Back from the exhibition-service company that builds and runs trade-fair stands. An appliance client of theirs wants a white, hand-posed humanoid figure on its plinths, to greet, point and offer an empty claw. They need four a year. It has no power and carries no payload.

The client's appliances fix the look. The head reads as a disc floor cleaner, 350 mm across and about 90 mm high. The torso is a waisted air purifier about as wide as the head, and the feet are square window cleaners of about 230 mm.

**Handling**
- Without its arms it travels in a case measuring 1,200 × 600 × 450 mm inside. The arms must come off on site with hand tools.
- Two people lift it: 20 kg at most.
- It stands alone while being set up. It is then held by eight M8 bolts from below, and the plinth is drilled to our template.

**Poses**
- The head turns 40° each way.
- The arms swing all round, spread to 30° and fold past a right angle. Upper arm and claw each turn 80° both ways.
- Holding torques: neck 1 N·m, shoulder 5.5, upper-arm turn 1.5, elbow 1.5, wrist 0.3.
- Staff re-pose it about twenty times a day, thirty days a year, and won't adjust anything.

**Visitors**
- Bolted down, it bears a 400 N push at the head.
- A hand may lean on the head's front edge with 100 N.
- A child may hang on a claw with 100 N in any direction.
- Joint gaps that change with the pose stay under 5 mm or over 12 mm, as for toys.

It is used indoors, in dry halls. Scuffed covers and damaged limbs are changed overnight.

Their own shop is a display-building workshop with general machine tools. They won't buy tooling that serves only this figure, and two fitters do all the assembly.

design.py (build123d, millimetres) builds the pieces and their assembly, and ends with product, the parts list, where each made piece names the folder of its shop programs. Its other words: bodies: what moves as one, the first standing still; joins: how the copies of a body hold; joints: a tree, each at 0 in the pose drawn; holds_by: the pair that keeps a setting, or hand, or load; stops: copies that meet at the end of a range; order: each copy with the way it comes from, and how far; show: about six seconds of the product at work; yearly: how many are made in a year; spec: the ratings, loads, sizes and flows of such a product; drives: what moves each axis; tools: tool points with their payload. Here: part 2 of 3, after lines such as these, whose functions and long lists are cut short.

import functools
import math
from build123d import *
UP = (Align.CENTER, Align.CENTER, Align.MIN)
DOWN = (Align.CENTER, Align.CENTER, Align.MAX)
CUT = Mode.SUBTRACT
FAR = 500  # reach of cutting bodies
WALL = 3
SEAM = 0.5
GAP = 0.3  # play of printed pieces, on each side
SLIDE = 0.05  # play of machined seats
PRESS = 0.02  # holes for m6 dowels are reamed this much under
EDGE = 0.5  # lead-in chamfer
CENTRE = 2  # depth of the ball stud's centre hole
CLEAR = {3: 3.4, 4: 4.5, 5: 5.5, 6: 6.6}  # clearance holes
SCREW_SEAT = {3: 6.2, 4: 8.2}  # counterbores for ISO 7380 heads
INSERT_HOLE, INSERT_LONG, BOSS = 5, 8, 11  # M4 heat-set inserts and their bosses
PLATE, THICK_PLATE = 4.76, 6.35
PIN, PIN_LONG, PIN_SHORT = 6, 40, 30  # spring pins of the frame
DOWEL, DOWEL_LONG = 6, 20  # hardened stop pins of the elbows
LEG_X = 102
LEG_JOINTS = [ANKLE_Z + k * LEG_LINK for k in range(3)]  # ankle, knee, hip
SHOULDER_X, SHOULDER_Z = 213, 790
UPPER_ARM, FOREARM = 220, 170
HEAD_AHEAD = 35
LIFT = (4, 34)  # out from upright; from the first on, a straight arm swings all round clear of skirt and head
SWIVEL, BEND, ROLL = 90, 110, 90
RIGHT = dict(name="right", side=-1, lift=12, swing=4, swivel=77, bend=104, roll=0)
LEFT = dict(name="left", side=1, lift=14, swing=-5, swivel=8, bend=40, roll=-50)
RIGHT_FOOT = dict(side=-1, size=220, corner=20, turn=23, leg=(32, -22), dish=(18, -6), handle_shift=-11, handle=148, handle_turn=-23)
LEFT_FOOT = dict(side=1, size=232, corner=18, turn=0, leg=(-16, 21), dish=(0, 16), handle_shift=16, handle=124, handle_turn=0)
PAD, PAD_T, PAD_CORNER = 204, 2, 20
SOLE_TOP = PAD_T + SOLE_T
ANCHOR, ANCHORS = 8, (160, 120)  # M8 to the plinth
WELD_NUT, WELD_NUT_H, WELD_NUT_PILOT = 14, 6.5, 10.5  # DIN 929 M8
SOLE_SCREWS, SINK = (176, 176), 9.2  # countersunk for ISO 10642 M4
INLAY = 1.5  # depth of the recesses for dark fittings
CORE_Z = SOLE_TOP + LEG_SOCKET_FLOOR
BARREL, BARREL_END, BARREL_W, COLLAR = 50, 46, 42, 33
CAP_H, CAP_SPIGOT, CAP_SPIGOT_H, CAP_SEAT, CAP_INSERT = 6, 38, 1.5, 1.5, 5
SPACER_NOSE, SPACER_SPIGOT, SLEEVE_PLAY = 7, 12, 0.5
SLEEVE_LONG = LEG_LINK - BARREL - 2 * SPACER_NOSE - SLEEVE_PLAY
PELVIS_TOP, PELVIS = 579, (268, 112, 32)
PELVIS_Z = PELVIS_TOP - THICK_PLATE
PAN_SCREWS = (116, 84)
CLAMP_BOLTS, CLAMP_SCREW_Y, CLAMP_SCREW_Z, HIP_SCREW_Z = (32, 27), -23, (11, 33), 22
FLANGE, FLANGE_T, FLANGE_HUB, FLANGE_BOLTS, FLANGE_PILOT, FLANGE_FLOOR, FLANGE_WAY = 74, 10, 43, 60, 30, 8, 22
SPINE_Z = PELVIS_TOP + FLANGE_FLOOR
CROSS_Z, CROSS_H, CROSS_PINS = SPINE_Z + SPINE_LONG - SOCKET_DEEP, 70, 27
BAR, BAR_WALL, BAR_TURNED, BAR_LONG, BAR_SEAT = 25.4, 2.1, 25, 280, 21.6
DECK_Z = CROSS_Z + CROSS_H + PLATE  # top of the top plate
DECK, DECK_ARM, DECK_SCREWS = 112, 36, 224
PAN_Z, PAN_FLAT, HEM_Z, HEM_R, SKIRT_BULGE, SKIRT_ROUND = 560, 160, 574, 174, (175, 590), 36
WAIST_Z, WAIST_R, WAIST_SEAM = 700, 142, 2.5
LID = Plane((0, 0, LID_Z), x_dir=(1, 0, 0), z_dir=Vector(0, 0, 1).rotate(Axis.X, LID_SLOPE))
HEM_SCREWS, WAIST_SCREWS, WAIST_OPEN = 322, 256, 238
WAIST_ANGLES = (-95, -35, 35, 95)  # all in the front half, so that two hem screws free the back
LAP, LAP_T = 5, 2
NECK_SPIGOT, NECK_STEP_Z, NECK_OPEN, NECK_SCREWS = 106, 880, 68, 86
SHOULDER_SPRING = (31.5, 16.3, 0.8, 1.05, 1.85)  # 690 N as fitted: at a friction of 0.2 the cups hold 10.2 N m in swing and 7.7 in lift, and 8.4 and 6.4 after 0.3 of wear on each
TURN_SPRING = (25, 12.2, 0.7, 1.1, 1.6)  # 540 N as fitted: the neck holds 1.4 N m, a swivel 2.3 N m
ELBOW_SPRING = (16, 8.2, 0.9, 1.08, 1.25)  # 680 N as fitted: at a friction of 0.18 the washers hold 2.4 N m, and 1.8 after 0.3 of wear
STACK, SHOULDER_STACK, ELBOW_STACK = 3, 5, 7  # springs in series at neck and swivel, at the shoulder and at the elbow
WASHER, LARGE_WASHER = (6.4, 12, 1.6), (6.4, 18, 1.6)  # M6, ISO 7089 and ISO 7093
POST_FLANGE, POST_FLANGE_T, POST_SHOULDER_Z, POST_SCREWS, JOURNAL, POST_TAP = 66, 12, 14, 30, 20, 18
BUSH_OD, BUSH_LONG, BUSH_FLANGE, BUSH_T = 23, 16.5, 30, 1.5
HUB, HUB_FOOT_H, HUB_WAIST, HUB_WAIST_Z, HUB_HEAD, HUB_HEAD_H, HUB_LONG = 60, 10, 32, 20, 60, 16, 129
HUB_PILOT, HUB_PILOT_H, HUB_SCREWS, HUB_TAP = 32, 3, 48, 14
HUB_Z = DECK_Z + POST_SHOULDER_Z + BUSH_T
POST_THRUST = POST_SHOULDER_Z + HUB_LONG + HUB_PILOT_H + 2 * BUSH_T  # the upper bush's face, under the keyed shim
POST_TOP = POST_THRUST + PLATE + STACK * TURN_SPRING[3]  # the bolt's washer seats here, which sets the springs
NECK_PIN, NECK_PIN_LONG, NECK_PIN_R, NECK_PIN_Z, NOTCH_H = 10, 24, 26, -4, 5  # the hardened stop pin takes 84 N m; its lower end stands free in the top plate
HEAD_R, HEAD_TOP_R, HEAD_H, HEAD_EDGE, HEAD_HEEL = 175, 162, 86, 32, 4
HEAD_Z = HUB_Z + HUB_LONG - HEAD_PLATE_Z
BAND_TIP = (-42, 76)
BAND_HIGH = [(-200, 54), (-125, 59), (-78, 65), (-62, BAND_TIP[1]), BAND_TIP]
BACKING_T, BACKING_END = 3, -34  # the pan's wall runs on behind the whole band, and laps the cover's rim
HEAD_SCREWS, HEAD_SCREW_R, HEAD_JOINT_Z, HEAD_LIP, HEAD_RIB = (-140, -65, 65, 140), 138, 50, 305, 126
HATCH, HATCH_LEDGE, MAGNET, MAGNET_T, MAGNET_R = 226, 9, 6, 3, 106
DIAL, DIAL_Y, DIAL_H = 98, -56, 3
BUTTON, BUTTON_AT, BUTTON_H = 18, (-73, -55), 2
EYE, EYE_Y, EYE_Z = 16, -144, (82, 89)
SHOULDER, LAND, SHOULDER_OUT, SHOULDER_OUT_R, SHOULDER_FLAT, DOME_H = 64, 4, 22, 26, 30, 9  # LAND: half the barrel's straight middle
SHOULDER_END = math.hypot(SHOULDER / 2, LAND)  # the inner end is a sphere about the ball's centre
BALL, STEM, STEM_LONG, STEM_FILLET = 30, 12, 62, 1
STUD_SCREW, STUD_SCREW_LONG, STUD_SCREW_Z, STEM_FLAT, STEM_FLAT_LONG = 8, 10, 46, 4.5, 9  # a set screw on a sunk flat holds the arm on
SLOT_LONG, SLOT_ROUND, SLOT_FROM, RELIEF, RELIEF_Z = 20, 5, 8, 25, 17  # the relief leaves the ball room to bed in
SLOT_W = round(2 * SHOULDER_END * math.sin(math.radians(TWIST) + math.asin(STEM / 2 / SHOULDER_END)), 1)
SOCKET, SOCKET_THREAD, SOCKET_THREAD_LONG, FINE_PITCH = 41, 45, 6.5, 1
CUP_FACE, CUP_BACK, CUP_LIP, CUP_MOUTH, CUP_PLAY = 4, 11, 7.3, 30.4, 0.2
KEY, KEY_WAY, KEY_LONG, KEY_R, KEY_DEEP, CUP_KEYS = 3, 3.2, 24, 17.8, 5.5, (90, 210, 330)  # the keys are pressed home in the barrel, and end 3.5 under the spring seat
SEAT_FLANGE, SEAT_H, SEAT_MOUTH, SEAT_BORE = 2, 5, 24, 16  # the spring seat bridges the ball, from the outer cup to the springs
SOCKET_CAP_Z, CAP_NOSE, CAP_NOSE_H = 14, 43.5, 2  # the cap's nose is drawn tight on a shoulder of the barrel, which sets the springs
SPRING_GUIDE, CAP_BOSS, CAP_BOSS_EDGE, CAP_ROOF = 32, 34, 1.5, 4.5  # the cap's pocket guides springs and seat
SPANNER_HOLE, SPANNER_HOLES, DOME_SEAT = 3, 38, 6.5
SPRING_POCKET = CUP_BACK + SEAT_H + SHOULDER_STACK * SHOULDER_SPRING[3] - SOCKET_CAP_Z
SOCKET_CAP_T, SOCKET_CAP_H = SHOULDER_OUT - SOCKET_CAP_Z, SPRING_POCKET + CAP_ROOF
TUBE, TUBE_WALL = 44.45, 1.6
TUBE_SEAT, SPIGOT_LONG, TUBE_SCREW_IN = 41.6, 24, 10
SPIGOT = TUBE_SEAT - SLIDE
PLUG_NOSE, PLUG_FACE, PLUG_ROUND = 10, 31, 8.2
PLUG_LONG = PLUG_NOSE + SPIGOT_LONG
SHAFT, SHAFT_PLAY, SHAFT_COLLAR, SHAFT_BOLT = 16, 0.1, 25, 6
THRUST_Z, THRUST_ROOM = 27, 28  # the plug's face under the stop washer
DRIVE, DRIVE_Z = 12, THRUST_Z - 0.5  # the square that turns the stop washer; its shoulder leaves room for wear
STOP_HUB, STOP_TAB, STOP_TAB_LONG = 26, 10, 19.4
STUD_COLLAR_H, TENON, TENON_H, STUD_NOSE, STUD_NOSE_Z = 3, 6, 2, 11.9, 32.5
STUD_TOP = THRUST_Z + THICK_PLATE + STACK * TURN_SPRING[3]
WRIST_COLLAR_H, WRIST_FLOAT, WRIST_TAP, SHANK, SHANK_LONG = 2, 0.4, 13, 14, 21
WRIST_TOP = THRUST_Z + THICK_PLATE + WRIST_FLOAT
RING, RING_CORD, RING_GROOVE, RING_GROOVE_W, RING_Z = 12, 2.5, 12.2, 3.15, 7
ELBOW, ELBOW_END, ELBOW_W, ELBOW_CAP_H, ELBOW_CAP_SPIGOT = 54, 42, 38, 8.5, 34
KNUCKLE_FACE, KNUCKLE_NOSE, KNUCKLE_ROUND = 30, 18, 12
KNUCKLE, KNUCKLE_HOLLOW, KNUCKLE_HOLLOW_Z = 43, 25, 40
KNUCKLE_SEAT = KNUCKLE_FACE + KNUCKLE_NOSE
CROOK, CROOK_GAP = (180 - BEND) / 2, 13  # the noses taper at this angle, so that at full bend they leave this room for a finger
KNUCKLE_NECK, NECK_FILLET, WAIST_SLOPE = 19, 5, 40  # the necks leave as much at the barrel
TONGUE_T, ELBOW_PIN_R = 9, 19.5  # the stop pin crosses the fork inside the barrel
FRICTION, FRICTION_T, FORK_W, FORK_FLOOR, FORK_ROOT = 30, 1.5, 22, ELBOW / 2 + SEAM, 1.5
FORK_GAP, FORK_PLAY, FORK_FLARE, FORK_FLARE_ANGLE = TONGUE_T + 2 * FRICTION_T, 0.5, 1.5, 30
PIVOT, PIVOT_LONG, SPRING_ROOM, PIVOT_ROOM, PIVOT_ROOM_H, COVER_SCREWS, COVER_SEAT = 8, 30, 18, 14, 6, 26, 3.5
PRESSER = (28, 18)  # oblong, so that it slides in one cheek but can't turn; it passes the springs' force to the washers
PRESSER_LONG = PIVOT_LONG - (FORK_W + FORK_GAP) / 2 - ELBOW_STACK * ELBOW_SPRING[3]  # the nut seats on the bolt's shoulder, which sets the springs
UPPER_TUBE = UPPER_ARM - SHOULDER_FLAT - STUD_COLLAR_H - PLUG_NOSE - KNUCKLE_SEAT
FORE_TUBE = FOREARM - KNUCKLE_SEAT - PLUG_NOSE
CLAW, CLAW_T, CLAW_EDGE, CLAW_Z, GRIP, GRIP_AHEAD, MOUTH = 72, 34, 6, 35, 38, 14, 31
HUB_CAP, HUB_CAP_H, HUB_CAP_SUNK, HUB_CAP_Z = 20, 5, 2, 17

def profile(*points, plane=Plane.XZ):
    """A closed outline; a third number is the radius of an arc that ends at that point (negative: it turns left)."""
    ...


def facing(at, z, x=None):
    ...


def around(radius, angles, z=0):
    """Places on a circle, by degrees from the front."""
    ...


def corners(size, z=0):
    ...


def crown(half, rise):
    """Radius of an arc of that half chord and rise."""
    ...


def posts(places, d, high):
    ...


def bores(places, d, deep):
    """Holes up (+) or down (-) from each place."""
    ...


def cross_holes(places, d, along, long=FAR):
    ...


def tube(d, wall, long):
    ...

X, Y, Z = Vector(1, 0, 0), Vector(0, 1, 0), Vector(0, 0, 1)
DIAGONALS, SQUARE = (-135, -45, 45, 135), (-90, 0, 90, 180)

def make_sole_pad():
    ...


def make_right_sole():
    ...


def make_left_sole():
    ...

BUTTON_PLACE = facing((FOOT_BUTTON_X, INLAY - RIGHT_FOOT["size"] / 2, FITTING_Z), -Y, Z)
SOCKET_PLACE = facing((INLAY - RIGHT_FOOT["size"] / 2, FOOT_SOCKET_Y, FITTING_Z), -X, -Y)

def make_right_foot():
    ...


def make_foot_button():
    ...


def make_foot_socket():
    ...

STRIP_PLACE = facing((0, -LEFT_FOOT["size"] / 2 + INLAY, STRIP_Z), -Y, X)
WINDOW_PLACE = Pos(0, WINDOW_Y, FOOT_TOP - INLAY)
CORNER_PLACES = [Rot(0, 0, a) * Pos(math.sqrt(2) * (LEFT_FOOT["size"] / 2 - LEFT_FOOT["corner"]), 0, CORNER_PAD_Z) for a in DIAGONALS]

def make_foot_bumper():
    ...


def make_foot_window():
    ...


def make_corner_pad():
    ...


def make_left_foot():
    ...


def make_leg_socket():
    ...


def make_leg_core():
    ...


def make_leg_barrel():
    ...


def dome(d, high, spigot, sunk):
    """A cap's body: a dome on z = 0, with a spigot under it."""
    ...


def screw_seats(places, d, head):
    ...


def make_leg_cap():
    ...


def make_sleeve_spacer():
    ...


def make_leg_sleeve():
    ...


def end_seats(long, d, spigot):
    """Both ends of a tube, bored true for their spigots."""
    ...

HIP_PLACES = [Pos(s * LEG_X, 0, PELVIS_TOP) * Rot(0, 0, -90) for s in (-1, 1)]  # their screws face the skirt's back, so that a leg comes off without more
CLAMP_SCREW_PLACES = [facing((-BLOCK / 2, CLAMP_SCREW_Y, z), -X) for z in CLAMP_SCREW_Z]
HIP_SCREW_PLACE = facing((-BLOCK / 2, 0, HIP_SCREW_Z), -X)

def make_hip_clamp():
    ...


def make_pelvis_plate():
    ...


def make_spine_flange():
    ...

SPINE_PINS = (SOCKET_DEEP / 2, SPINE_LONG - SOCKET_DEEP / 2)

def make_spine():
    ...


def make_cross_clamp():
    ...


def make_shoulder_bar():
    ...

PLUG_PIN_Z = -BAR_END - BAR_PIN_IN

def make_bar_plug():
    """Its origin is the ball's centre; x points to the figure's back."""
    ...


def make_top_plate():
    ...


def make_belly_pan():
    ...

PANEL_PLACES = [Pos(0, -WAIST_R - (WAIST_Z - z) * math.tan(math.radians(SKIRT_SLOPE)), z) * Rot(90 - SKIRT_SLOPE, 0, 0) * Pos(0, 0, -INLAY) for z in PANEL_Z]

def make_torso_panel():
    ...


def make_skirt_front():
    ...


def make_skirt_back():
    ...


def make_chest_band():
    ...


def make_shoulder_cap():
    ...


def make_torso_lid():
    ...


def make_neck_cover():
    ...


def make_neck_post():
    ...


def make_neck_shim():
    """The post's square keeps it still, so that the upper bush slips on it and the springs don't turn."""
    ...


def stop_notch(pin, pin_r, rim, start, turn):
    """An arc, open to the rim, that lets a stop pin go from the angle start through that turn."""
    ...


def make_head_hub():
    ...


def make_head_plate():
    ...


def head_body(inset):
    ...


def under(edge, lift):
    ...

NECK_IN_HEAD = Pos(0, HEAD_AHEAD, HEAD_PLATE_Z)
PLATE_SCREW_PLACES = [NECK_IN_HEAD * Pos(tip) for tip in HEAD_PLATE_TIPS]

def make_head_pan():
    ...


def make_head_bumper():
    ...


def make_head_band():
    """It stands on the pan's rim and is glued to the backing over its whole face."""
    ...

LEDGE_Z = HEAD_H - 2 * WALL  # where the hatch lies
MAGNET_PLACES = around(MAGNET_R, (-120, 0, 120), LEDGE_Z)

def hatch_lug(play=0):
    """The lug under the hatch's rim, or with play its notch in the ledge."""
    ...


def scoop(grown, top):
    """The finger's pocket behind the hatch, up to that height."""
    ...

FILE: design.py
def make_head_cover():
    with BuildPart() as inner:  # screw posts, and a lip inside the pan's rim behind the band's backing
        posts([(0, 0, BAND_TIP[1] - WALL)], HEAD_LIP, HEAD_H)
        bores([(0, 0, BAND_TIP[1] - WALL)], HEAD_LIP - 2 * LAP_T, HEAD_H)
        split(bisect_by=Plane.XZ.offset(-BACKING_END - SEAM), keep=Keep.BOTTOM)
        posts(around(HEAD_SCREW_R, HEAD_SCREWS, HEAD_JOINT_Z), BOSS, HEAD_H)
        posts([(0, EYE_Y, EYE_Z[0] - LAP_T)], EYE + WALL, HEAD_H)
        add(scoop(LAP_T, HEAD_H))
        add(head_body(1), mode=Mode.INTERSECT)
    with BuildPart() as cover:
        add(head_body(0) - head_body(WALL))
        add(under(BAND_HIGH, GAP), mode=CUT)
        add(inner.part)
        posts([(0, 0, HEAD_H - 1)], HATCH + 2 * WALL, LEDGE_Z - LAP - HEAD_H + 1)
        bores([(0, 0, LEDGE_Z)], HATCH + 2 * GAP, FAR)
        cross_holes([(0, 0, HEAD_H)], HATCH - 2 * HATCH_LEDGE - 2 * WALL, Z, 30)
        bores(MAGNET_PLACES, MAGNET + GAP, -MAGNET_T)
        add([scoop(0, HEAD_H + 1), hatch_lug(GAP)], mode=CUT)
        bores(around(HEAD_SCREW_R, HEAD_SCREWS, HEAD_JOINT_Z), INSERT_HOLE, INSERT_LONG + 3)
        bores([(0, EYE_Y, EYE_Z[0])], EYE + 2 * GAP, FAR)
    return cover.part


def make_head_hatch():
    r = HATCH / 2
    with BuildPart() as hatch:
        revolve(profile((0, HEAD_H - WALL), (r - HATCH_LEDGE - WALL, HEAD_H - WALL), (r - HATCH_LEDGE - WALL, LEDGE_Z), (r - EDGE, LEDGE_Z), (r, LEDGE_Z + EDGE), (r, HEAD_H - EDGE), (r - EDGE, HEAD_H), (0, HEAD_H)), Axis.Z)
        with Locations((0, 0, HEAD_H - WALL)):
            for angle in (0, 45, 90, 135):  # ribs
                Box(HATCH - 2 * (HATCH_LEDGE + WALL + 1), LAP_T, 2 * WALL, rotation=(0, 0, angle), align=DOWN)
        bores(MAGNET_PLACES, MAGNET + GAP, MAGNET_T)
        bores([(0, DIAL_Y, HEAD_H - 1)], DIAL + 2 * GAP, 1)
        bores([(*BUTTON_AT, HEAD_H - 1)], BUTTON + 2 * GAP, 1)
        add(scoop(0, HEAD_H - WALL), mode=CUT)  # leaves a lip to lift it by
        add(hatch_lug())
    return hatch.part


def boss_disc(d, rim, high):
    with BuildPart() as disc:
        revolve(profile((0, 0), (d / 2, 0), (d / 2, rim), (0, high, -crown(d / 2, high - rim))), Axis.Z)
    return disc.part


def make_head_dial():
    return boss_disc(DIAL, 2, 1 + DIAL_H)


def make_head_button():
    return boss_disc(BUTTON, 2, 1 + BUTTON_H)


def make_head_eye():
    return boss_disc(EYE, EYE_Z[1] - EYE_Z[0] - 2, EYE_Z[1] - EYE_Z[0])


# ---- Shoulder; z runs out along the barrel, x toward the arm

def keys(z):
    return around(KEY_R, CUP_KEYS, z)


def shoulder_barrel_blank():
    r, bore, thread, core, relief = SHOULDER / 2, SOCKET / 2, SOCKET_THREAD / 2, (SOCKET_THREAD - FINE_PITCH) / 2, RELIEF / 2
    with BuildPart() as blank:
        revolve(profile((0, -SHOULDER_END), (r, -LAND, -SHOULDER_END), (r, LAND), (SHOULDER_OUT_R, SHOULDER_OUT, -crown(SHOULDER_OUT - LAND, r - SHOULDER_OUT_R)),
                        (thread + EDGE, SHOULDER_OUT), (thread, SHOULDER_OUT - EDGE), (thread, SHOULDER_OUT - SOCKET_THREAD_LONG), (core, SHOULDER_OUT - SOCKET_THREAD_LONG),
                        (core, SOCKET_CAP_Z), (bore, SOCKET_CAP_Z), (bore, -CUP_BACK), (relief, -CUP_BACK), (relief, -RELIEF_Z), (0, -RELIEF_Z)), Axis.Z)
    return blank.part


def slot_end(side):
    """One half of the stem's slot, seen along the stem where it lies on the inner (-1) or outer (1) end."""
    with BuildSketch(Plane.XY.offset(-SLOT_FROM)) as half:
        with Locations((side * (SLOT_LONG - STEM) / 2, 0)):
            RectangleRounded(SLOT_LONG, SLOT_W, SLOT_ROUND)
    return half.sketch


def make_shoulder_barrel():
    """Right and left are alike. The slot's ends stop the lift and its sides the twist; it swings with the arm."""
    with BuildPart() as barrel:
        add(shoulder_barrel_blank())
        for side, lift in zip((-1, 1), LIFT):
            extrude(Rot(0, lift, 0) * slot_end(side), amount=-SHOULDER_END, mode=CUT)
        split(bisect_by=Plane.YZ.offset(SHOULDER_FLAT), keep=Keep.BOTTOM)
        with Locations((SHOULDER_FLAT, 0, 0)):  # slot for the swivel stud's tenon
            Box(2 * (TENON_H + GAP), SHOULDER, TENON + SLIDE, mode=CUT)
        bores([facing((SHOULDER_FLAT, 0, 0), X)], SHAFT_BOLT, -SHOULDER_FLAT / 2)
        bores(keys(-CUP_BACK), KEY - PRESS, -KEY_DEEP)
    return barrel.part


def make_socket_cup():
    r, out = BALL / 2, (SOCKET - CUP_PLAY) / 2
    with BuildPart() as cup:
        revolve(profile((math.sqrt(r**2 - CUP_FACE**2), CUP_FACE, r), (out - GAP, CUP_FACE), (out, CUP_FACE + GAP), (out, CUP_BACK - GAP), (out - GAP, CUP_BACK), (CUP_MOUTH / 2, CUP_BACK),
                        (math.sqrt(r**2 - CUP_LIP**2), CUP_LIP)), Axis.Z)
        bores(keys(CUP_FACE), KEY_WAY, CUP_BACK)
    return cup.part


def make_ball_stud():
    r, stem = BALL / 2, (STEM - SLIDE) / 2
    reach = math.sqrt((r + STEM_FILLET) ** 2 - (stem + STEM_FILLET) ** 2)
    blend = r / (r + STEM_FILLET)
    with BuildPart() as stud:
        revolve(profile((0, CENTRE - STEM_LONG), (CENTRE, -STEM_LONG), (stem - 1, -STEM_LONG), (stem, 1 - STEM_LONG), (stem, -reach),
                        (blend * (stem + STEM_FILLET), -blend * reach, STEM_FILLET), (r, 0, -r), (0, r, -r)), Axis.Z)
        with Locations((STEM_FLAT, 0, -STUD_SCREW_Z)):
            Box(STEM, STEM, STEM_FLAT_LONG, align=(Align.MIN, Align.CENTER, Align.CENTER), mode=CUT)
    return stud.part


def make_spring_seat():
    rim, boss, mouth, bore = (SOCKET - CUP_PLAY) / 2, (SPRING_GUIDE - GAP) / 2, SEAT_MOUTH / 2, SEAT_BORE / 2
    with BuildPart() as seat:
        revolve(profile((mouth, 0), (rim - GAP, 0), (rim, GAP), (rim, SEAT_FLANGE - GAP), (rim - GAP, SEAT_FLANGE), (boss, SEAT_FLANGE), (boss, SEAT_H), (bore, SEAT_H), (bore, mouth - bore)), Axis.Z)
    return seat.part


def make_socket_cap():
    r, nose, guide, boss, lead = SOCKET_THREAD / 2, CAP_NOSE / 2, SPRING_GUIDE / 2, CAP_BOSS / 2, (SOCKET_THREAD - CAP_NOSE) / 2
    with BuildPart() as cap:
        revolve(profile((0, SPRING_POCKET), (guide, SPRING_POCKET), (guide, EDGE), (guide + EDGE, 0), (nose, 0), (nose, CAP_NOSE_H - lead), (r, CAP_NOSE_H), (r, SOCKET_CAP_T - lead), (nose, SOCKET_CAP_T),
                        (boss, SOCKET_CAP_T), (boss, SOCKET_CAP_H - CAP_BOSS_EDGE), (boss - CAP_BOSS_EDGE, SOCKET_CAP_H), (0, SOCKET_CAP_H)), Axis.Z)
        bores([(0, 0, SPRING_POCKET)], 4, CAP_ROOF)  # M4 for the dome
        bores(around(SPANNER_HOLES / 2, (0, 180)), SPANNER_HOLE, SOCKET_CAP_T)  # for a pin spanner
    return cap.part


def make_shoulder_dome():
    r, boss, top = SHOULDER_OUT_R, CAP_BOSS / 2 + GAP, SOCKET_CAP_H - SOCKET_CAP_T
    with BuildPart() as cap:  # it is centred on the socket cap's boss
        revolve(profile((0, top), (boss - CAP_BOSS_EDGE, top), (boss, top - CAP_BOSS_EDGE), (boss, EDGE), (boss + EDGE, 0), (r, 0), (r, 1), (0, DOME_H, -crown(r, DOME_H - 1))), Axis.Z)
        screw_seats([(0, 0, DOME_SEAT)], 4, SCREW_SEAT[4])
    return cap.part


# ---- Arms; plugs and their shafts have z = 0 at the plug's face

def arm_plug_blank():
    bore, r, spigot = (SHAFT + SHAFT_PLAY) / 2, TUBE / 2, SPIGOT / 2
    with BuildPart() as blank:
        revolve(profile((bore + 1, 0), (PLUG_FACE / 2, 0), (r, PLUG_NOSE - 2, -PLUG_ROUND), (r, PLUG_NOSE), (spigot, PLUG_NOSE), (spigot, PLUG_LONG - EDGE), (spigot - EDGE, PLUG_LONG), (bore, PLUG_LONG), (bore, 2)), Axis.Z)
    return blank.part


def make_arm_plug():
    with BuildPart() as plug:
        add(arm_plug_blank())
        cross_holes([(0, 0, PLUG_NOSE + TUBE_SCREW_IN)], 4, X)
        with BuildSketch(Plane.XY.offset(THRUST_Z)):  # leaves a lug that the stop washer's tab meets a quarter turn each way
            Circle(THRUST_ROOM / 2)
            with Locations((0, -STOP_TAB / 2)):
                Rectangle(TUBE, TUBE, align=(Align.CENTER, Align.MIN))
        extrude(amount=PLUG_LONG, mode=CUT)
    return plug.part


def make_stop_washer():
    with BuildPart() as washer:
        with BuildSketch() as outline:
            Circle(STOP_HUB / 2)
            Rectangle(STOP_TAB, STOP_TAB_LONG, align=(Align.CENTER, Align.MIN))
            fillet([v for v in outline.vertices() if v.Y > 1], 1)
            RectangleRounded(DRIVE + GAP, DRIVE + GAP, 1, mode=CUT)
        extrude(amount=THICK_PLATE)
    return washer.part


def drive_square(start=DRIVE_Z):
    """Four flats on a shaft's upper end."""
    with BuildSketch(Plane.XY.offset(start)) as flats:
        Circle(SHAFT)
        Rectangle(DRIVE, DRIVE, mode=CUT)
    extrude(flats.sketch, amount=SHAFT, mode=CUT)


def swivel_stud_blank():
    r, way, collar, nose, root = SHAFT / 2, CLEAR[SHAFT_BOLT] / 2, SHAFT_COLLAR / 2, STUD_NOSE / 2, -STUD_COLLAR_H - TENON_H
    with BuildPart() as blank:
        revolve(profile((way, root), (collar, root), (collar, 0), (r, 0), (r, STUD_NOSE_Z - EDGE), (r - EDGE, STUD_NOSE_Z), (nose, STUD_NOSE_Z), (nose, STUD_TOP - GAP), (nose - GAP, STUD_TOP), (way, STUD_TOP)), Axis.Z)
    return blank.part


def make_swivel_stud():
    with BuildPart() as stud:
        add(swivel_stud_blank())
        drive_square()
        with Locations(*[(s * (TENON + SHAFT) / 2, 0, -STUD_COLLAR_H) for s in (-1, 1)]):  # leaves the tenon
            Box(SHAFT, 2 * SHAFT, TENON_H, align=DOWN, mode=CUT)
    return stud.part


def make_wrist_spigot():
    r, collar, shank, root, groove = SHAFT / 2, SHAFT_COLLAR / 2, SHANK / 2, -WRIST_COLLAR_H - SHANK_LONG, RING_GROOVE_W / 2
    with BuildPart() as spigot:
        revolve(profile((0, root), (shank - EDGE, root), (shank, root + EDGE), (shank, -WRIST_COLLAR_H), (collar, -WRIST_COLLAR_H), (collar, 0), (r, 0), (r, RING_Z - groove), (RING_GROOVE / 2, RING_Z - groove),
                        (RING_GROOVE / 2, RING_Z + groove), (r, RING_Z + groove), (r, WRIST_TOP - EDGE), (r - EDGE, WRIST_TOP), (0, WRIST_TOP)), Axis.Z)
        drive_square()
        bores([(0, 0, WRIST_TOP)], SHAFT_BOLT, -WRIST_TAP)
        cross_holes([(0, 0, -HUB_CAP_Z)], 4, X)
    return spigot.part


def arm_tube(long):
    with BuildPart() as arm:
        tube(TUBE, TUBE_WALL, long)
        end_seats(long, TUBE_SEAT, SPIGOT_LONG)
        cross_holes([(0, 0, TUBE_SCREW_IN), (0, 0, long - TUBE_SCREW_IN)], CLEAR[4], X)
    return arm.part


def make_upper_arm_tube():
    return arm_tube(UPPER_TUBE)


def make_forearm_tube():
    return arm_tube(FORE_TUBE)


def crook(z):
    """The radius of a knuckle's nose, that far from the pivot."""
    return z * math.tan(math.radians(CROOK)) - CROOK_GAP / 2 / math.cos(math.radians(CROOK))


KNUCKLE_WAIST = crook(KNUCKLE_FACE)
KNUCKLE_HEAD_Z = KNUCKLE_FACE - (TUBE / 2 - KNUCKLE_WAIST) / math.tan(math.radians(WAIST_SLOPE))
NOSE_Z = KNUCKLE_FACE + (TUBE / 2 - KNUCKLE_WAIST) / math.tan(math.radians(CROOK))  # where the taper would meet the tube


def knuckle_blank():
    """What clevis and tongue are milled from; the pivot lies along x, the tube's spigot up z."""
    r, spigot, tip, end = TUBE / 2, SPIGOT / 2, -KNUCKLE / 2 - 1, KNUCKLE_SEAT + SPIGOT_LONG
    with BuildPart() as blank:
        with BuildSketch(Plane.XZ) as section:
            Polygon((0, tip), (r, tip), (r, KNUCKLE_HEAD_Z), (KNUCKLE_WAIST, KNUCKLE_FACE), (r, NOSE_Z), (r, KNUCKLE_SEAT), (spigot, KNUCKLE_SEAT), (spigot, end - EDGE), (spigot - EDGE, end), (0, end), align=None)
            fillet([v for v in section.vertices() if KNUCKLE_FACE + 1 < v.Y < KNUCKLE_SEAT - 1], KNUCKLE_ROUND)
        revolve(axis=Axis.Z)
        bores([(0, 0, KNUCKLE_HOLLOW_Z)], KNUCKLE_HOLLOW, FAR)
    return blank.part


def knuckle_outline(play=0):
    """A round head on a neck, under the nose."""
    with BuildSketch(Plane.YZ) as outline:
        Circle(KNUCKLE / 2 + play)
        Rectangle(KNUCKLE_NECK + 2 * play, KNUCKLE_SEAT, align=(Align.CENTER, Align.MIN))
        with Locations((0, KNUCKLE_FACE - play)):
            Rectangle(TUBE, KNUCKLE_NOSE + play, align=(Align.CENTER, Align.MIN))
        fillet([v for v in outline.vertices() if 1 < v.Y <= KNUCKLE_FACE and abs(v.X) < KNUCKLE_NECK], NECK_FILLET - play)
    return outline.sketch


def knuckle(wide):
    with BuildPart() as shape:
        extrude(knuckle_outline(), amount=wide / 2, both=True)
        posts([(0, 0, KNUCKLE_FACE)], 2 * TUBE, FAR)
    with BuildPart() as piece:
        add(knuckle_blank())
        add(shape.part, mode=Mode.INTERSECT)
        cross_holes([(0, 0, KNUCKLE_SEAT + TUBE_SCREW_IN)], 4, X)
        cross_holes([(0, 0, 0)], PIVOT + 0.03, X)  # H8 on the pivot bolt
    return piece.part


def presser_outline(play=0):
    with BuildSketch(Plane.YZ) as outline:
        SlotOverall(PRESSER[0] + play, PRESSER[1] + play)
    return outline.sketch


FLARE_Z = FORK_FLARE / math.tan(math.radians(FORK_FLARE_ANGLE)) - KNUCKLE / 2  # where the fork's lead-in ends


def make_elbow_clevis():
    near, far, tip = -FORK_GAP / 2, FORK_GAP / 2 + FORK_PLAY, -KNUCKLE - FLARE_Z
    with BuildPart() as clevis:
        add(knuckle(FORK_W))
        gap = profile((near + FORK_ROOT, FORK_FLOOR), (near, FORK_FLOOR - FORK_ROOT, -FORK_ROOT), (near, FLARE_Z), (near - 2 * FORK_FLARE, tip), (far + 2 * FORK_FLARE, tip), (far, FLARE_Z),
                      (far, FORK_FLOOR - FORK_ROOT), (far - FORK_ROOT, FORK_FLOOR, -FORK_ROOT))
        extrude(gap, amount=KNUCKLE, both=True, mode=CUT)
        extrude(presser_outline(), amount=FORK_W, mode=CUT)
        cross_holes([(0, 0, s * COVER_SCREWS / 2) for s in (-1, 1)], 3, X)
        cross_holes([(0, 0, ELBOW_PIN_R)], DOWEL - PRESS, X)
    return clevis.part


def tongue_notch():
    """Its ends meet the stop pin when the arm is straight, and at full bend."""
    return Plane.YZ * stop_notch(DOWEL, ELBOW_PIN_R, KNUCKLE / 2, -90, BEND)


def make_elbow_tongue():
    with BuildPart() as tongue:
        add(knuckle(TONGUE_T))
        extrude(tongue_notch(), amount=TONGUE_T, both=True, mode=CUT)
    return tongue.part


def make_friction_washer():
    with BuildPart() as washer:
        tube(FRICTION, (FRICTION - PIVOT - GAP) / 2, FRICTION_T)
    return washer.part


def make_pressure_sleeve():
    with BuildPart() as sleeve:
        with BuildSketch():
            SlotOverall(PRESSER[0] - SLIDE, PRESSER[1] - SLIDE)
        extrude(amount=PRESSER_LONG)
        chamfer(sleeve.edges().group_by(Axis.Z)[0], GAP)
        cross_holes([(0, 0, 0)], PIVOT + 0.03, Z)
    return sleeve.part


def elbow_barrel(start, end):
    """A slice of the crowned barrel, between two places along the pivot."""
    half, rim = ELBOW_W / 2, ELBOW_END / 2
    with BuildPart() as barrel:
        revolve(profile((-half, 0), (half, 0), (half, rim), (-half, rim, -crown(half, ELBOW / 2 - rim))), Axis.X)
        with Locations((start, 0, 0)):
            Box(end - start, FAR, FAR, align=(Align.MIN, Align.CENTER, Align.CENTER), mode=Mode.INTERSECT)
    return barrel.part


def make_elbow_shroud():
    """A ring round the tongue's head. It turns with the forearm and lies flush between the covers, so that no slot opens at any bend."""
    with BuildSketch() as arc:  # the stop pin's way
        SlotArc(CenterArc((0, 0), ELBOW_PIN_R, -90, BEND, mode=Mode.PRIVATE), DOWEL + 2 * SEAM)
    with BuildPart() as shroud:
        add(elbow_barrel(-TONGUE_T / 2, TONGUE_T / 2))
        extrude(knuckle_outline(GAP / 2), amount=TONGUE_T, both=True, mode=CUT)
        extrude(Plane.YZ * arc.sketch, amount=TONGUE_T, both=True, mode=CUT)
    return shroud.part


def make_elbow_cover():
    """One on each cheek of the fork."""
    half = ELBOW_W / 2
    with BuildPart() as cover:
        add(elbow_barrel(TONGUE_T / 2 + SEAM, half))
        extrude(knuckle_outline(GAP), amount=FORK_W / 2, mode=CUT)
        extrude(presser_outline(2 * GAP), amount=FORK_GAP / 2 + PRESSER_LONG + SEAM, mode=CUT)
        cross_holes([(0, 0, 0)], SPRING_ROOM, X)
        cross_holes([(0, 0, s * COVER_SCREWS / 2) for s in (-1, 1)], CLEAR[3], X)
        bores([facing(half * X, X)], ELBOW_CAP_SPIGOT + 2 * GAP, -INLAY)
    return cover.part


def make_elbow_cap():
    with BuildPart() as cap:
        dome(ELBOW_END, ELBOW_CAP_H, ELBOW_CAP_SPIGOT, INLAY)
        bores([(0, 0, 1)], SPRING_ROOM, -FAR)
        bores([(0, 0, PIVOT_ROOM_H)], PIVOT_ROOM, -FAR)  # room for the pivot's head or nut
        screw_seats([(s * COVER_SCREWS / 2, 0, COVER_SEAT) for s in (-1, 1)], 3, SCREW_SEAT[3])
    return cap.part


def make_claw():
    with BuildPart() as claw:
        with BuildSketch(Plane.YZ) as outline:
            with Locations((0, -CLAW_Z)):
                Circle(CLAW / 2)
        extrude(amount=CLAW_T / 2, both=True)
        fillet(claw.edges().filter_by(GeomType.CIRCLE), CLAW_EDGE)
        with BuildSketch(Plane.YZ) as grip:
            with Locations((0, -CLAW_Z - GRIP_AHEAD)):
                Circle(GRIP / 2)
                Rectangle(MOUTH, CLAW, align=(Align.CENTER, Align.MAX))
            fillet([v for v in grip.vertices() if -CLAW_Z - CLAW / 2 < v.Y < -CLAW_Z - GRIP_AHEAD - 1], CLAW_EDGE)
        extrude(amount=CLAW_T, both=True, mode=CUT)
        split(bisect_by=Plane.XY.offset(-WRIST_COLLAR_H), keep=Keep.BOTTOM)
        bores([(0, 0, -WRIST_COLLAR_H)], SHANK + GAP, -SHANK_LONG - SEAM)
        cross_holes([(0, 0, -HUB_CAP_Z)], CLEAR[4], X)
        bores([facing((s * CLAW_T / 2, 0, -HUB_CAP_Z), s * X) * Pos(0, 0, -HUB_CAP_SUNK) for s in (-1, 1)], HUB_CAP + 2 * GAP, CLAW_T)
    return claw.part


def make_claw_hub():
    with BuildPart() as hub:
        add(boss_disc(HUB_CAP, HUB_CAP_H - 1.5, HUB_CAP_H + EDGE))
        screw_seats([(0, 0, WALL)], 4, SCREW_SEAT[4])
    return hub.part


# ---- Bought parts

def shank(d, long, head, key, deep):
    """A screw's body under the given corners of its head, with a hexagon socket."""
    tip, top = min(0.12 * d, 0.6), head[-1][1]
    with BuildPart() as screw:
        revolve(profile((0, -long), (d / 2 - tip, -long), (d / 2, tip - long), *head, (0, top)), Axis.Z)
        with BuildSketch(Plane.XY.offset(top)):
            RegularPolygon(key / 2, 6, major_radius=False)
        extrude(amount=-deep, mode=CUT)
    return screw.part


def make_cap_screw(d, long):
    head, key = {5: (8.5, 4), 6: (10, 5)}[d]
    return shank(d, long, [(d / 2, 0), (head / 2, 0), (head / 2, 0.9 * d), (head / 2 - 0.1 * d, d)], key, 0.55 * d)


def make_button_screw(d, long):
    return shank(d, long, [(d / 2, 0), (0.95 * d, 0), (0.95 * d, 0.08 * d), (0.39 * d, 0.55 * d, -d)], d / 2 + 0.5, 0.33 * d)


def make_countersunk_screw(d, long):
    return shank(d, long, [(d / 2, -0.62 * d), (1.12 * d, 0)], d / 2 + 0.5, 0.44 * d)


def make_set_screw(d, long):
    return shank(d, long, [(d / 2, 0)], d / 2, 0.65 * d)


PIVOT_HEAD, PIVOT_RELIEF, PIVOT_NECK, PIVOT_THREAD = (13, 5.5), 2, (4.58, 2.6), (6, 11)  # ISO 7379: across, long


def make_pivot_bolt():
    with BuildPart() as screw:
        posts([(0, 0, PIVOT_LONG)], *PIVOT_HEAD)
        chamfer(screw.edges().group_by(Axis.Z)[-1], 0.04 * PIVOT_HEAD[0])
        with BuildSketch(Plane.XY.offset(PIVOT_LONG + PIVOT_HEAD[1])):
            RegularPolygon(2, 6, major_radius=False)
        extrude(amount=-3.3, mode=CUT)
        posts([(0, 0, PIVOT_LONG)], 0.94 * PIVOT, -PIVOT_RELIEF)
        posts([(0, 0, 0)], PIVOT, PIVOT_LONG - PIVOT_RELIEF)  # the ground shoulder
        chamfer(screw.edges().group_by(Axis.Z)[0], 0.03 * PIVOT)
        posts([(0, 0, 0)], PIVOT_NECK[0], -PIVOT_NECK[1])
        posts([(0, 0, -PIVOT_NECK[1])], PIVOT_THREAD[0], PIVOT_NECK[1] - PIVOT_THREAD[1])
        chamfer(screw.edges().group_by(Axis.Z)[0], 0.6)
    return screw.part


def make_ring(bore, d, high):
    """A washer or shim."""
    with BuildPart() as ring:
        tube(d, (d - bore) / 2, high)
    return ring.part


def make_insert(long):
    with BuildPart() as insert:
        posts([(0, 0, 0)], INSERT_HOLE, -long)
        bores([(0, 0, 0)], 4, -long)
    return insert.part


def make_lock_nut(d, flats, high, collar):
    with BuildPart() as nut:
        with BuildSketch():
            RegularPolygon(flats / 2, 6, major_radius=False)
        extrude(amount=high)
        posts([(0, 0, high)], 0.94 * flats, collar)
        cross_holes([(0, 0, 0)], d, Z)
    return nut.part


def make_anchor_nut():
    with BuildPart() as nut:
        with BuildSketch():
            RegularPolygon(WELD_NUT / 2, 6, major_radius=False)
        extrude(amount=WELD_NUT_H)
        posts([(0, 0, 0)], WELD_NUT_PILOT, -1)
        cross_holes([(0, 0, 0)], ANCHOR, Z)
    return nut.part


def make_dowel(d, long, edge=0.1):
    with BuildPart() as dowel:
        Cylinder(d / 2, long, align=UP)
        chamfer(dowel.edges().filter_by(GeomType.CIRCLE), edge * d)
    return dowel.part


def make_spring_pin(d, long):
    wall, lead = d / 5, 1.3
    with BuildPart() as pin:
        Cylinder(d / 2, long, align=DOWN)
        chamfer(pin.edges().filter_by(GeomType.CIRCLE), lead, wall / 2)
        Cylinder(d / 2 - wall, long, align=DOWN, mode=CUT)
        Box(0.12 * d, d, long, align=(Align.CENTER, Align.MAX, Align.MAX), mode=CUT)
    return pin.part


def make_disc_spring(od, bore, thick, fitted, free):
    with BuildPart() as disc:
        revolve(profile((od / 2, 0), (od / 2, thick), (bore / 2, fitted), (bore / 2, fitted - thick)), Axis.Z)
    return disc.part


def make_neck_bush():
    bore = (JOURNAL + SLIDE) / 2  # E10 as pressed in, on an h9 journal
    with BuildPart() as bush:
        revolve(profile((bore, BUSH_T - BUSH_LONG), (BUSH_OD / 2 - 0.7, BUSH_T - BUSH_LONG), (BUSH_OD / 2, BUSH_T - BUSH_LONG + 1.2), (BUSH_OD / 2, 0), (BUSH_FLANGE / 2, 0),
                        (BUSH_FLANGE / 2, BUSH_T), (bore + EDGE, BUSH_T), (bore, BUSH_T - EDGE)), Axis.Z)
    return bush.part


def make_o_ring():
    with BuildPart() as ring:
        Torus((RING + RING_CORD) / 2, RING_CORD / 2)
    return ring.part


# ---- Where the pieces stand

FLIP = Rot(180, 0, 0)
SIDES = (-1, 1)
FEET = [Pos(f["side"] * LEG_X, 0) * Rot(0, 0, f["turn"]) * Pos(-f["leg"][0], -f["leg"][1]) for f in (RIGHT_FOOT, LEFT_FOOT)]
LEG_BARRELS = [Pos(s * LEG_X, 0, z) for s in SIDES for z in LEG_JOINTS]
LEG_CAPS = [barrel * facing(s * BARREL_W / 2 * X, s * X) for barrel in LEG_BARRELS for s in SIDES]
LEG_SPANS = [Pos(s * LEG_X, 0, z + BARREL / 2) for s in SIDES for z in LEG_JOINTS[:2]]
HEAD = Pos(0, -HEAD_AHEAD, HEAD_Z)
NECK_STACK = DECK_Z + POST_THRUST


class Arm:
    """The frames of one arm in its pose. Each limb runs down -z of its frame; the elbow bends toward -y."""

    def __init__(self, name, side, lift, swing, swivel, bend, roll):
        self.name, self.side, self.lift, self.swing, self.swivel, self.bend, self.roll = name, side, lift, swing, swivel, bend, roll
        self.centre = Pos(side * SHOULDER_X, 0, SHOULDER_Z)
        self.shoulder = self.centre * Rot(-swing, 0, 0) * Rot(0, -side * lift, 0)
        self.stud = self.centre * facing((0, 0, 0), side * X, Y)
        self.barrel = self.shoulder * facing((0, 0, 0), side * X, -Z)
        self.collar = self.shoulder * Pos(0, 0, -SHOULDER_FLAT - STUD_COLLAR_H) * FLIP
        self.top_plug = self.collar * Rot(0, 0, -side * swivel)
        self.elbow = self.shoulder * Rot(0, 0, side * swivel) * Pos(0, 0, -UPPER_ARM)
        self.fore = self.elbow * Rot(-bend, 0, 0)
        self.wrist = self.fore * Pos(0, 0, -FOREARM)
        self.hand = self.wrist * Rot(0, 0, side * roll)
        self.tubes = [self.elbow * Pos(0, 0, KNUCKLE_SEAT), self.wrist * Pos(0, 0, PLUG_NOSE)]
        self.pivot = self.elbow * facing((FORK_GAP / 2 + PRESSER_LONG) * X, X, Y)  # the pressure sleeve's outer face
        self.pivot_nut = self.elbow * facing(-FORK_W / 2 * X, -X)
        self.caps = [self.elbow * facing(s * ELBOW_W / 2 * X, s * X, Z) for s in SIDES]
        self.hubs = [self.hand * facing((s * (CLAW_T / 2 - HUB_CAP_SUNK), 0, -HUB_CAP_Z), s * X) for s in SIDES]


ARMS = [Arm(**RIGHT), Arm(**LEFT)]


def lifted(z):
    return Pos(0, 0, z)


def stack(seat, spring, count=STACK):
    """Disc springs in series; the first stands on its rim."""
    return [seat * lifted((k + 1) * spring[3]) * FLIP if k % 2 else seat * lifted(k * spring[3]) for k in range(count)]


if __name__ == "__main__":
    insert = make_insert(INSERT_LONG)
    m4x8, m4x10, m4x12, m4x16 = (make_button_screw(4, long) for long in (8, 10, 12, 16))
    m6x16 = make_cap_screw(6, 16)
    frame_pin, barrel = make_spring_pin(PIN, PIN_LONG), make_shoulder_barrel()
    turn_spring, large_washer = make_disc_spring(*TURN_SPRING), make_ring(*LARGE_WASHER)

    def copies(piece, places):
        return [(place if isinstance(place, Location) else Pos(place)) * piece for place in places]

    assembly = Compound(children=[
        FEET[0] * lifted(PAD_T) * make_right_sole(),  # Right sole-1
        FEET[1] * lifted(PAD_T) * make_left_sole(),  # Left sole-1
        *copies(make_anchor_nut(), [foot * Pos(p) for foot in FEET for p in corners(ANCHORS, SOLE_TOP)]),  # Anchor nut
        *copies(make_sole_pad(), FEET),  # Sole pad
        FEET[0] * make_right_foot(),  # Right foot-1
        FEET[1] * make_left_foot(),  # Left foot-1
        *copies(insert, [foot * Pos(p) * FLIP for foot in FEET for p in corners(SOLE_SCREWS, SOLE_TOP)]),  # Foot insert
        *copies(make_countersunk_screw(4, 16), [foot * Pos(p) * FLIP for foot in FEET for p in corners(SOLE_SCREWS, PAD_T + 0.12)]),  # Sole screw
        FEET[1] * STRIP_PLACE * make_foot_bumper(),  # Foot bumper-1
        FEET[1] * WINDOW_PLACE * make_foot_window(),  # Foot window-1
        *copies(make_corner_pad(), [FEET[1] * place for place in CORNER_PLACES]),  # Corner pad
        FEET[0] * BUTTON_PLACE * make_foot_button(),  # Foot button-1
        FEET[0] * SOCKET_PLACE * make_foot_socket(),  # Foot socket-1
        *copies(make_leg_socket(), [(s * LEG_X, 0, SOLE_TOP) for s in SIDES]),  # Leg socket
        *copies(make_leg_core(), [(s * LEG_X, 0, CORE_Z) for s in SIDES]),  # Leg core
        *copies(make_leg_barrel(), LEG_BARRELS),  # Leg barrel
        *copies(make_insert(CAP_INSERT), [cap * lifted(-CAP_SPIGOT_H) for cap in LEG_CAPS]),  # Barrel insert
        *copies(make_leg_cap(), LEG_CAPS),  # Leg cap
        *copies(m4x12, [cap * lifted(CAP_SEAT) for cap in LEG_CAPS]),  # Leg cap screw

        *copies(make_sleeve_spacer(), [span * end for span in LEG_SPANS for end in (Location(), lifted(SLEEVE_LONG + 2 * SPACER_NOSE) * FLIP)]),  # Sleeve spacer
        *copies(make_leg_sleeve(), [span * lifted(SPACER_NOSE) for span in LEG_SPANS]),  # Leg sleeve
        Location() * make_belly_pan(),  # Belly pan-1
        *copies(insert, corners(PAN_SCREWS, PELVIS_Z)),  # Pan insert
        *copies(m4x12, corners(PAN_SCREWS, PELVIS_TOP)),  # Pan screw
        lifted(PELVIS_Z) * make_pelvis_plate(),  # Pelvis plate-1
        *copies(make_hip_clamp(), HIP_PLACES),  # Hip clamp
        *copies(m6x16, [hip * Pos(p) * FLIP for hip in HIP_PLACES for p in corners(CLAMP_BOLTS, -THICK_PLATE)]),  # Hip bolt
        *copies(make_cap_screw(6, 40), [hip * place for hip in HIP_PLACES for place in CLAMP_SCREW_PLACES]),  # Clamp screw
        *copies(m6x16, [hip * HIP_SCREW_PLACE for hip in HIP_PLACES]),  # Hip screw
        lifted(PELVIS_TOP) * make_spine_flange(),  # Spine flange-1
        *copies(m6x16, [Pos(p) * FLIP for p in around(FLANGE_BOLTS / 2, DIAGONALS, PELVIS_Z)]),  # Spine bolt
        lifted(SPINE_Z) * make_spine(),  # Spine-1
        *copies(frame_pin, [facing((0, PIN_LONG / 2, SPINE_Z + z), Y) for z in SPINE_PINS]),  # Spine pin
        lifted(CROSS_Z) * make_cross_clamp(),  # Cross clamp-1
        facing((-BAR_LONG / 2, 0, SHOULDER_Z), X, -Z) * make_shoulder_bar(),  # Shoulder bar-1
        *copies(frame_pin, [facing((s * CROSS_PINS / 2, PIN_LONG / 2, SHOULDER_Z), Y) for s in SIDES]),  # Bar pin
        *copies(make_bar_plug(), [a.stud for a in ARMS]),  # Bar plug
        *copies(make_spring_pin(PIN, PIN_SHORT), [a.stud * facing((PIN_SHORT / 2, 0, PLUG_PIN_Z), X) for a in ARMS]),  # Plug pin
        *copies(make_set_screw(STUD_SCREW, STUD_SCREW_LONG), [a.stud * facing((STEM_FLAT + STUD_SCREW_LONG, 0, -STUD_SCREW_Z), X) for a in ARMS]),  # Stud screw
        lifted(DECK_Z - PLATE) * make_top_plate(),  # Top plate-1
        Location() * make_skirt_front(),  # Skirt front-1
        Location() * make_skirt_back(),  # Skirt back-1
        *copies(make_torso_panel(), PANEL_PLACES),  # Torso panel
        *copies(insert, [Pos(p) * FLIP for p in around(HEM_SCREWS / 2, DIAGONALS, HEM_Z)]),  # Hem insert
        *copies(m4x10, [Pos(p) * FLIP for p in around(HEM_SCREWS / 2, DIAGONALS, HEM_Z - WALL)]),  # Hem screw
        Location() * make_chest_band(),  # Chest band-1
        *copies(insert, around(WAIST_SCREWS / 2, WAIST_ANGLES, WAIST_Z)),  # Waist insert
        *copies(m4x10, around(WAIST_SCREWS / 2, WAIST_ANGLES, WAIST_Z + WALL)),  # Waist screw
        Location() * make_shoulder_cap(),  # Shoulder cap-1
        *copies(m4x8, around(DECK_SCREWS / 2, DIAGONALS, DECK_Z + WALL)),  # Shoulder cap screw
        LID.location * make_torso_lid(),  # Torso lid-1
        Location() * make_neck_cover(),  # Neck cover-1
        *copies(m4x8, around(NECK_SCREWS / 2, SQUARE, DECK_Z + WALL)),  # Neck cover screw
        lifted(DECK_Z) * make_neck_post(),  # Neck post-1
        *copies(make_button_screw(5, 25), corners((POST_SCREWS, POST_SCREWS), DECK_Z + POST_FLANGE_T)),  # Post screw
        Pos(0, NECK_PIN_R, DECK_Z + NECK_PIN_Z) * make_dowel(NECK_PIN, NECK_PIN_LONG),  # Neck stop pin-1
        lifted(HUB_Z) * make_head_hub(),  # Head hub-1
        *copies(make_neck_bush(), [lifted(HUB_Z) * FLIP, lifted(NECK_STACK - BUSH_T)]),  # Neck bush
        lifted(NECK_STACK) * make_neck_shim(),  # Neck shim-1
        *copies(turn_spring, stack(lifted(NECK_STACK + PLATE), TURN_SPRING)),  # Neck disc spring
        lifted(DECK_Z + POST_TOP) * large_washer,  # Neck washer-1
        lifted(DECK_Z + POST_TOP + LARGE_WASHER[2]) * m6x16,  # Neck bolt-1
        HEAD * NECK_IN_HEAD * make_head_plate(),  # Head plate-1
        *copies(make_cap_screw(5, 16), around(HUB_SCREWS / 2, DIAGONALS, HUB_Z + HUB_LONG + THICK_PLATE)),  # Hub screw
        HEAD * make_head_pan(),  # Head pan-1
        *copies(insert, [HEAD * place for place in PLATE_SCREW_PLACES]),  # Head plate insert
        *copies(m4x12, [HEAD * place * lifted(THICK_PLATE) for place in PLATE_SCREW_PLACES]),  # Head plate screw
        HEAD * make_head_bumper(),  # Head bumper-1
        HEAD * make_head_band(),  # Head band-1
        HEAD * make_head_cover(),  # Head cover-1
        *copies(insert, [HEAD * Pos(p) * FLIP for p in around(HEAD_SCREW_R, HEAD_SCREWS, HEAD_JOINT_Z)]),  # Head cover insert
        *copies(m4x10, [HEAD * Pos(p) * FLIP for p in around(HEAD_SCREW_R, HEAD_SCREWS, HEAD_JOINT_Z - WALL)]),  # Head cover screw
        HEAD * Pos(0, EYE_Y, EYE_Z[0]) * make_head_eye(),  # Head eye-1
        HEAD * make_head_hatch(),  # Head hatch-1
        *copies(make_dowel(MAGNET, MAGNET_T, 0.03), [HEAD * lifted(z) * Pos(p) for z in (-MAGNET_T, 0) for p in MAGNET_PLACES]),  # Hatch magnet
        HEAD * Pos(0, DIAL_Y, HEAD_H - 1) * make_head_dial(),  # Head dial-1
        HEAD * Pos(*BUTTON_AT, HEAD_H - 1) * make_head_button(),  # Head button-1
        *copies(make_ball_stud(), [a.stud for a in ARMS]),  # Ball stud
        ARMS[0].barrel * barrel,  # Right shoulder barrel-1
        ARMS[1].barrel * barrel,  # Left shoulder barrel-1
        *copies(make_socket_cup(), [a.barrel * turn for a in ARMS for turn in (FLIP, Location())]),  # Socket cup
        *copies(make_dowel(KEY, KEY_LONG), [a.barrel * Pos(p) for a in ARMS for p in keys(-CUP_BACK - KEY_DEEP)]),  # Socket key
        *copies(make_spring_seat(), [a.barrel * lifted(CUP_BACK) for a in ARMS]),  # Spring seat
        *copies(make_disc_spring(*SHOULDER_SPRING), [p for a in ARMS for p in stack(a.barrel * lifted(CUP_BACK + SEAT_H), SHOULDER_SPRING, SHOULDER_STACK)]),  # Shoulder disc spring
        *copies(make_socket_cap(), [a.barrel * lifted(SOCKET_CAP_Z) for a in ARMS]),  # Socket cap
        *copies(make_shoulder_dome(), [a.barrel * lifted(SHOULDER_OUT) for a in ARMS]),  # Shoulder dome
        *copies(m4x12, [a.barrel * lifted(SHOULDER_OUT + DOME_SEAT) for a in ARMS]),  # Dome screw
        *copies(make_swivel_stud(), [a.collar for a in ARMS]),  # Swivel stud
        *copies(make_arm_plug(), [plug for a in ARMS for plug in (a.top_plug, a.wrist)]),  # Arm plug
        *copies(make_stop_washer(), [shaft * lifted(THRUST_Z) for a in ARMS for shaft in (a.collar, a.hand)]),  # Stop washer
        *copies(turn_spring, [p for a in ARMS for p in stack(a.collar * lifted(THRUST_Z + THICK_PLATE), TURN_SPRING)]),  # Swivel disc spring
        *copies(large_washer, [p for a in ARMS for p in (a.collar * lifted(STUD_TOP), a.hand * lifted(WRIST_TOP))]),  # End washer
        *copies(make_cap_screw(SHAFT_BOLT, 50), [a.collar * lifted(STUD_TOP + LARGE_WASHER[2]) for a in ARMS]),  # Swivel bolt
        *copies(make_cap_screw(SHAFT_BOLT, 10), [a.hand * lifted(WRIST_TOP + LARGE_WASHER[2]) for a in ARMS]),  # Wrist bolt
        *copies(make_upper_arm_tube(), [a.tubes[0] for a in ARMS]),  # Upper arm tube
        *copies(make_forearm_tube(), [a.tubes[1] for a in ARMS]),  # Forearm tube
        *copies(m4x10, [t * facing((s * TUBE / 2, 0, z), s * X) for a in ARMS for t, long in zip(a.tubes, (UPPER_TUBE, FORE_TUBE)) for z in (TUBE_SCREW_IN, long - TUBE_SCREW_IN) for s in SIDES]),  # Tube screw
        *copies(make_elbow_clevis(), [a.elbow for a in ARMS]),  # Elbow clevis
        *copies(make_elbow_tongue(), [a.fore * FLIP for a in ARMS]),  # Elbow tongue
        *copies(make_elbow_shroud(), [a.fore * FLIP for a in ARMS]),  # Elbow shroud
        *copies(make_friction_washer(), [a.fore * facing(s * TONGUE_T / 2 * X, s * X) for a in ARMS for s in SIDES]),  # Friction washer
        *copies(make_pressure_sleeve(), [a.pivot * lifted(-PRESSER_LONG) for a in ARMS]),  # Pressure sleeve
        *copies(make_disc_spring(*ELBOW_SPRING), [p for a in ARMS for p in stack(a.pivot, ELBOW_SPRING, ELBOW_STACK)]),  # Elbow disc spring
        *copies(make_pivot_bolt(), [a.pivot * lifted(ELBOW_STACK * ELBOW_SPRING[3] - PIVOT_LONG) for a in ARMS]),  # Pivot bolt
        *copies(make_ring(*WASHER), [a.pivot_nut for a in ARMS]),  # Pivot washer
        *copies(make_lock_nut(PIVOT_THREAD[0], 10, 5.2, 1.8), [a.pivot_nut * lifted(WASHER[2]) for a in ARMS]),  # Pivot nut
        *copies(make_dowel(DOWEL, DOWEL_LONG), [a.elbow * facing((-DOWEL_LONG / 2, 0, ELBOW_PIN_R), X) for a in ARMS]),  # Elbow stop pin
        *copies(make_elbow_cover(), [a.elbow * Rot(0, 0, turn) for a in ARMS for turn in (180, 0)]),  # Elbow cover
        *copies(make_elbow_cap(), [cap for a in ARMS for cap in a.caps]),  # Elbow cap
        *copies(make_button_screw(3, 16), [cap * Pos(s * COVER_SCREWS / 2, 0, COVER_SEAT) for a in ARMS for cap in a.caps for s in SIDES]),  # Elbow cap screw
        *copies(make_wrist_spigot(), [a.hand for a in ARMS]),  # Wrist spigot
        *copies(make_o_ring(), [a.hand * lifted(RING_Z) for a in ARMS]),  # Wrist O-ring
        *copies(make_claw(), [a.hand for a in ARMS]),  # Claw
        *copies(make_claw_hub(), [hub for a in ARMS for hub in a.hubs]),  # Claw hub
        *copies(m4x16, [hub * lifted(WALL) for a in ARMS for hub in a.hubs]),  # Claw screw
    ])


# ---- The product

def named(piece, *numbers):
    return [f"{piece}-{n}" for n in numbers]


def first(piece, count):
    return named(piece, *range(1, count + 1))


def of(k, piece, each=1):
    """The copies of a piece on the right (0) or left (1) side."""
    return named(piece, *range(k * each + 1, (k + 1) * each + 1))


def at(frame, point=(0, 0, 0)):
    return [round(v, 3) for v in (frame * Pos(point)).position]


def way(frame, direction):
    return [round(v, 5) for v in (frame * Pos(direction)).position - frame.position]


def put(copies, direction=None, travel=30):
    step = {"put": [copies] if isinstance(copies, str) else copies}
    return step if direction is None else step | {"from": list(direction), "travel": travel}


def group(name, steps, direction=None, travel=30):
    return [{"group": name, "steps": steps}, put("@" + name, direction, travel)]


def made(material, finish, *names, **more):
    return {name: {"folder": name.lower().replace(" ", "_"), "material": material, "finish": finish, **more} for name in names}


def bought(what, *names, **more):
    return {name: {"bought": what, **more} for name in names}


def thread(male, d, pitch, start, end):
    return {"male": male, "d": d, "pitch": pitch, "from": list(start), "to": list(end)}


def disc_spring(series, spring, grams, *names):
    return bought(f"disc spring DIN 2093 {series}, {spring[0]} x {spring[1]} x {spring[2]}, {spring[4]} high unloaded", *names, material="spring steel 51CrV4", finish="phosphated, dark grey", grams=grams)


WHITE, GREY, DARK, ALUMINIUM = "white paint", "#77797a paint", "#141416 paint", "aluminium 6061-T6"

PIECES = {
    **made("structural steel S355", "light grey paint", "Right sole", "Left sole", "Leg socket", "Leg core"),  # at 400 N on the head: 200 MPa in a core, 210 in a sole
    **made("mild steel S235", "zinc steel", "Stop washer", "Neck shim"),
    **made("rubber", "grey rubber", "Sole pad"),
    **made("PA12", WHITE, "Right foot", "Left foot", "Leg cap", "Skirt front", "Skirt back", "Chest band", "Shoulder cap", "Torso lid", "Neck cover", "Head pan", "Head cover", "Head hatch", "Shoulder dome", "Elbow cap", "Claw hub"),
    **made("PA12", GREY, "Leg barrel", "Elbow cover", "Elbow shroud", "Claw", "Head eye"),
    **made("PA12", "#b4b2b0 paint", "Belly pan", "Head dial", "Head button"),
    **made("PA12", DARK, "Foot bumper", "Foot window", "Corner pad", "Foot button", "Foot socket", "Torso panel", "Head bumper"),
    **made("resin", "#0c0c10 plastic", "Head band"),
    **made("ABS", "white plastic", "Leg sleeve"),
    **made("acetal (POM)", "white plastic", "Sleeve spacer", "Arm plug"),
    **made("phenolic laminate", "brown plastic", "Friction washer", "Socket cup"),
    **made(ALUMINIUM, "aluminium", "Hip clamp", "Pelvis plate", "Spine flange", "Spine", "Cross clamp", "Shoulder bar", "Top plate", "Neck post", "Head hub", "Head plate", "Spring seat", "Wrist spigot"),
    **made(ALUMINIUM, WHITE, "Upper arm tube", "Forearm tube", "Elbow clevis", "Elbow tongue", "Bar plug"),
    **made(ALUMINIUM, GREY, "Right shoulder barrel", "Left shoulder barrel", folder="shoulder_barrel", threads=[thread(False, SOCKET_THREAD, FINE_PITCH, (SHOULDER_OUT - SOCKET_THREAD_LONG) * Z, SHOULDER_OUT * Z)]),
    **made(ALUMINIUM, "aluminium", "Socket cap", threads=[thread(True, SOCKET_THREAD, FINE_PITCH, CAP_NOSE_H * Z, SOCKET_CAP_T * Z)]),  # 15 N m on its shoulder, with a pin spanner
    **made("alloy steel 42CrMo4", "nickel", "Ball stud"),
    **made("stainless steel 303", "stainless steel", "Swivel stud", "Pressure sleeve"),
    **bought("INSERT M4x5", "Barrel insert"),
    **bought("INSERT M4x8", "Foot insert", "Pan insert", "Hem insert", "Waist insert", "Head plate insert", "Head cover insert"),
    **bought("ISO10642 M4x16", "Sole screw"),
    **bought("ISO7380 M3x16", "Elbow cap screw", finish=WHITE),
    **bought("ISO7380 M4x8", "Shoulder cap screw", "Neck cover screw"),
    **bought("ISO7380 M4x10", "Hem screw", "Waist screw", "Head cover screw"),
    **bought("ISO7380 M4x10", "Tube screw", finish=WHITE),  # with a nylon locking patch
    **bought("ISO7380 M4x12", "Pan screw", "Head plate screw"),  # with threadlocker
    **bought("ISO7380 M4x12", "Dome screw", "Leg cap screw", finish=WHITE),
    **bought("ISO7380 M4x16", "Claw screw", finish=WHITE),  # with a nylon locking patch
    **bought("ISO7380 M5x25", "Post screw"),
    **bought("ISO4762 M5x16", "Hub screw"),
    **bought("ISO4762 M6x10", "Wrist bolt"),  # with threadlocker
    **bought("ISO4762 M6x16", "Hip bolt", "Hip screw", "Spine bolt"),
    **bought("ISO4762 M6x16", "Neck bolt"),  # 6 N m, with threadlocker
    **bought("ISO4762 M6x40", "Clamp screw"),
    **bought("ISO4762 M6x50", "Swivel bolt"),  # 6 N m, with threadlocker
    **bought("ISO4026 M8x10", "Stud screw", finish=WHITE),  # 10 N m, with a nylon locking patch
    **bought("ISO7040 M6", "Pivot nut"),  # drawn tight against the bolt's shoulder
    **bought("ISO7089 M6", "Pivot washer"),
    **bought("ORING 12x2.5", "Wrist O-ring"),
    **bought("MAGNET 6x3", "Hatch magnet"),
    **bought("shoulder screw 8 x 30, M6, ISO 7379, 12.9", "Pivot bolt", material="alloy steel 12.9", finish="blackened steel", grams=19, threads=[thread(True, PIVOT_THREAD[0], 1, -PIVOT_NECK[1] * Z, -PIVOT_THREAD[1] * Z)]),
    **bought("hexagon weld nut DIN 929 M8", "Anchor nut", material="mild steel", finish="light grey paint", grams=6, threads=[thread(False, ANCHOR, 1.25, -1 * Z, WELD_NUT_H * Z)]),
    **bought("large or penny washer ISO7093 M6, 18 x 1.6, zinc steel", "End washer", "Neck washer", material="mild steel", finish="zinc steel", grams=2.8),
    **bought("hardened dowel pin 3 m6 x 24, steel, ISO 8734", "Socket key", material="hardened steel, 60 HRC", finish="ground steel", grams=1.3),
    **bought("hardened dowel pin 10 m6 x 24, steel, ISO 8734", "Neck stop pin", material="hardened steel, 60 HRC", finish="ground steel", grams=14.8),
    **bought("hardened dowel pin 6 m6 x 20, steel, ISO 8734", "Elbow stop pin", material="hardened steel, 60 HRC", finish="ground steel", grams=4.4),
    **bought("slotted spring pin ISO 8752 6 x 40, heavy duty, 26.04 kN", "Spine pin", "Bar pin", material="spring steel", finish="oiled spring steel", grams=5.3),
    **bought("slotted spring pin ISO 8752 6 x 30, heavy duty, 26.04 kN", "Plug pin", material="spring steel", finish="oiled spring steel", grams=3.9),
    **disc_spring("C", SHOULDER_SPRING, 3.6, "Shoulder disc spring"),
    **disc_spring("C", TURN_SPRING, 2.1, "Neck disc spring", "Swivel disc spring"),
    **disc_spring("A", ELBOW_SPRING, 1.1, "Elbow disc spring"),
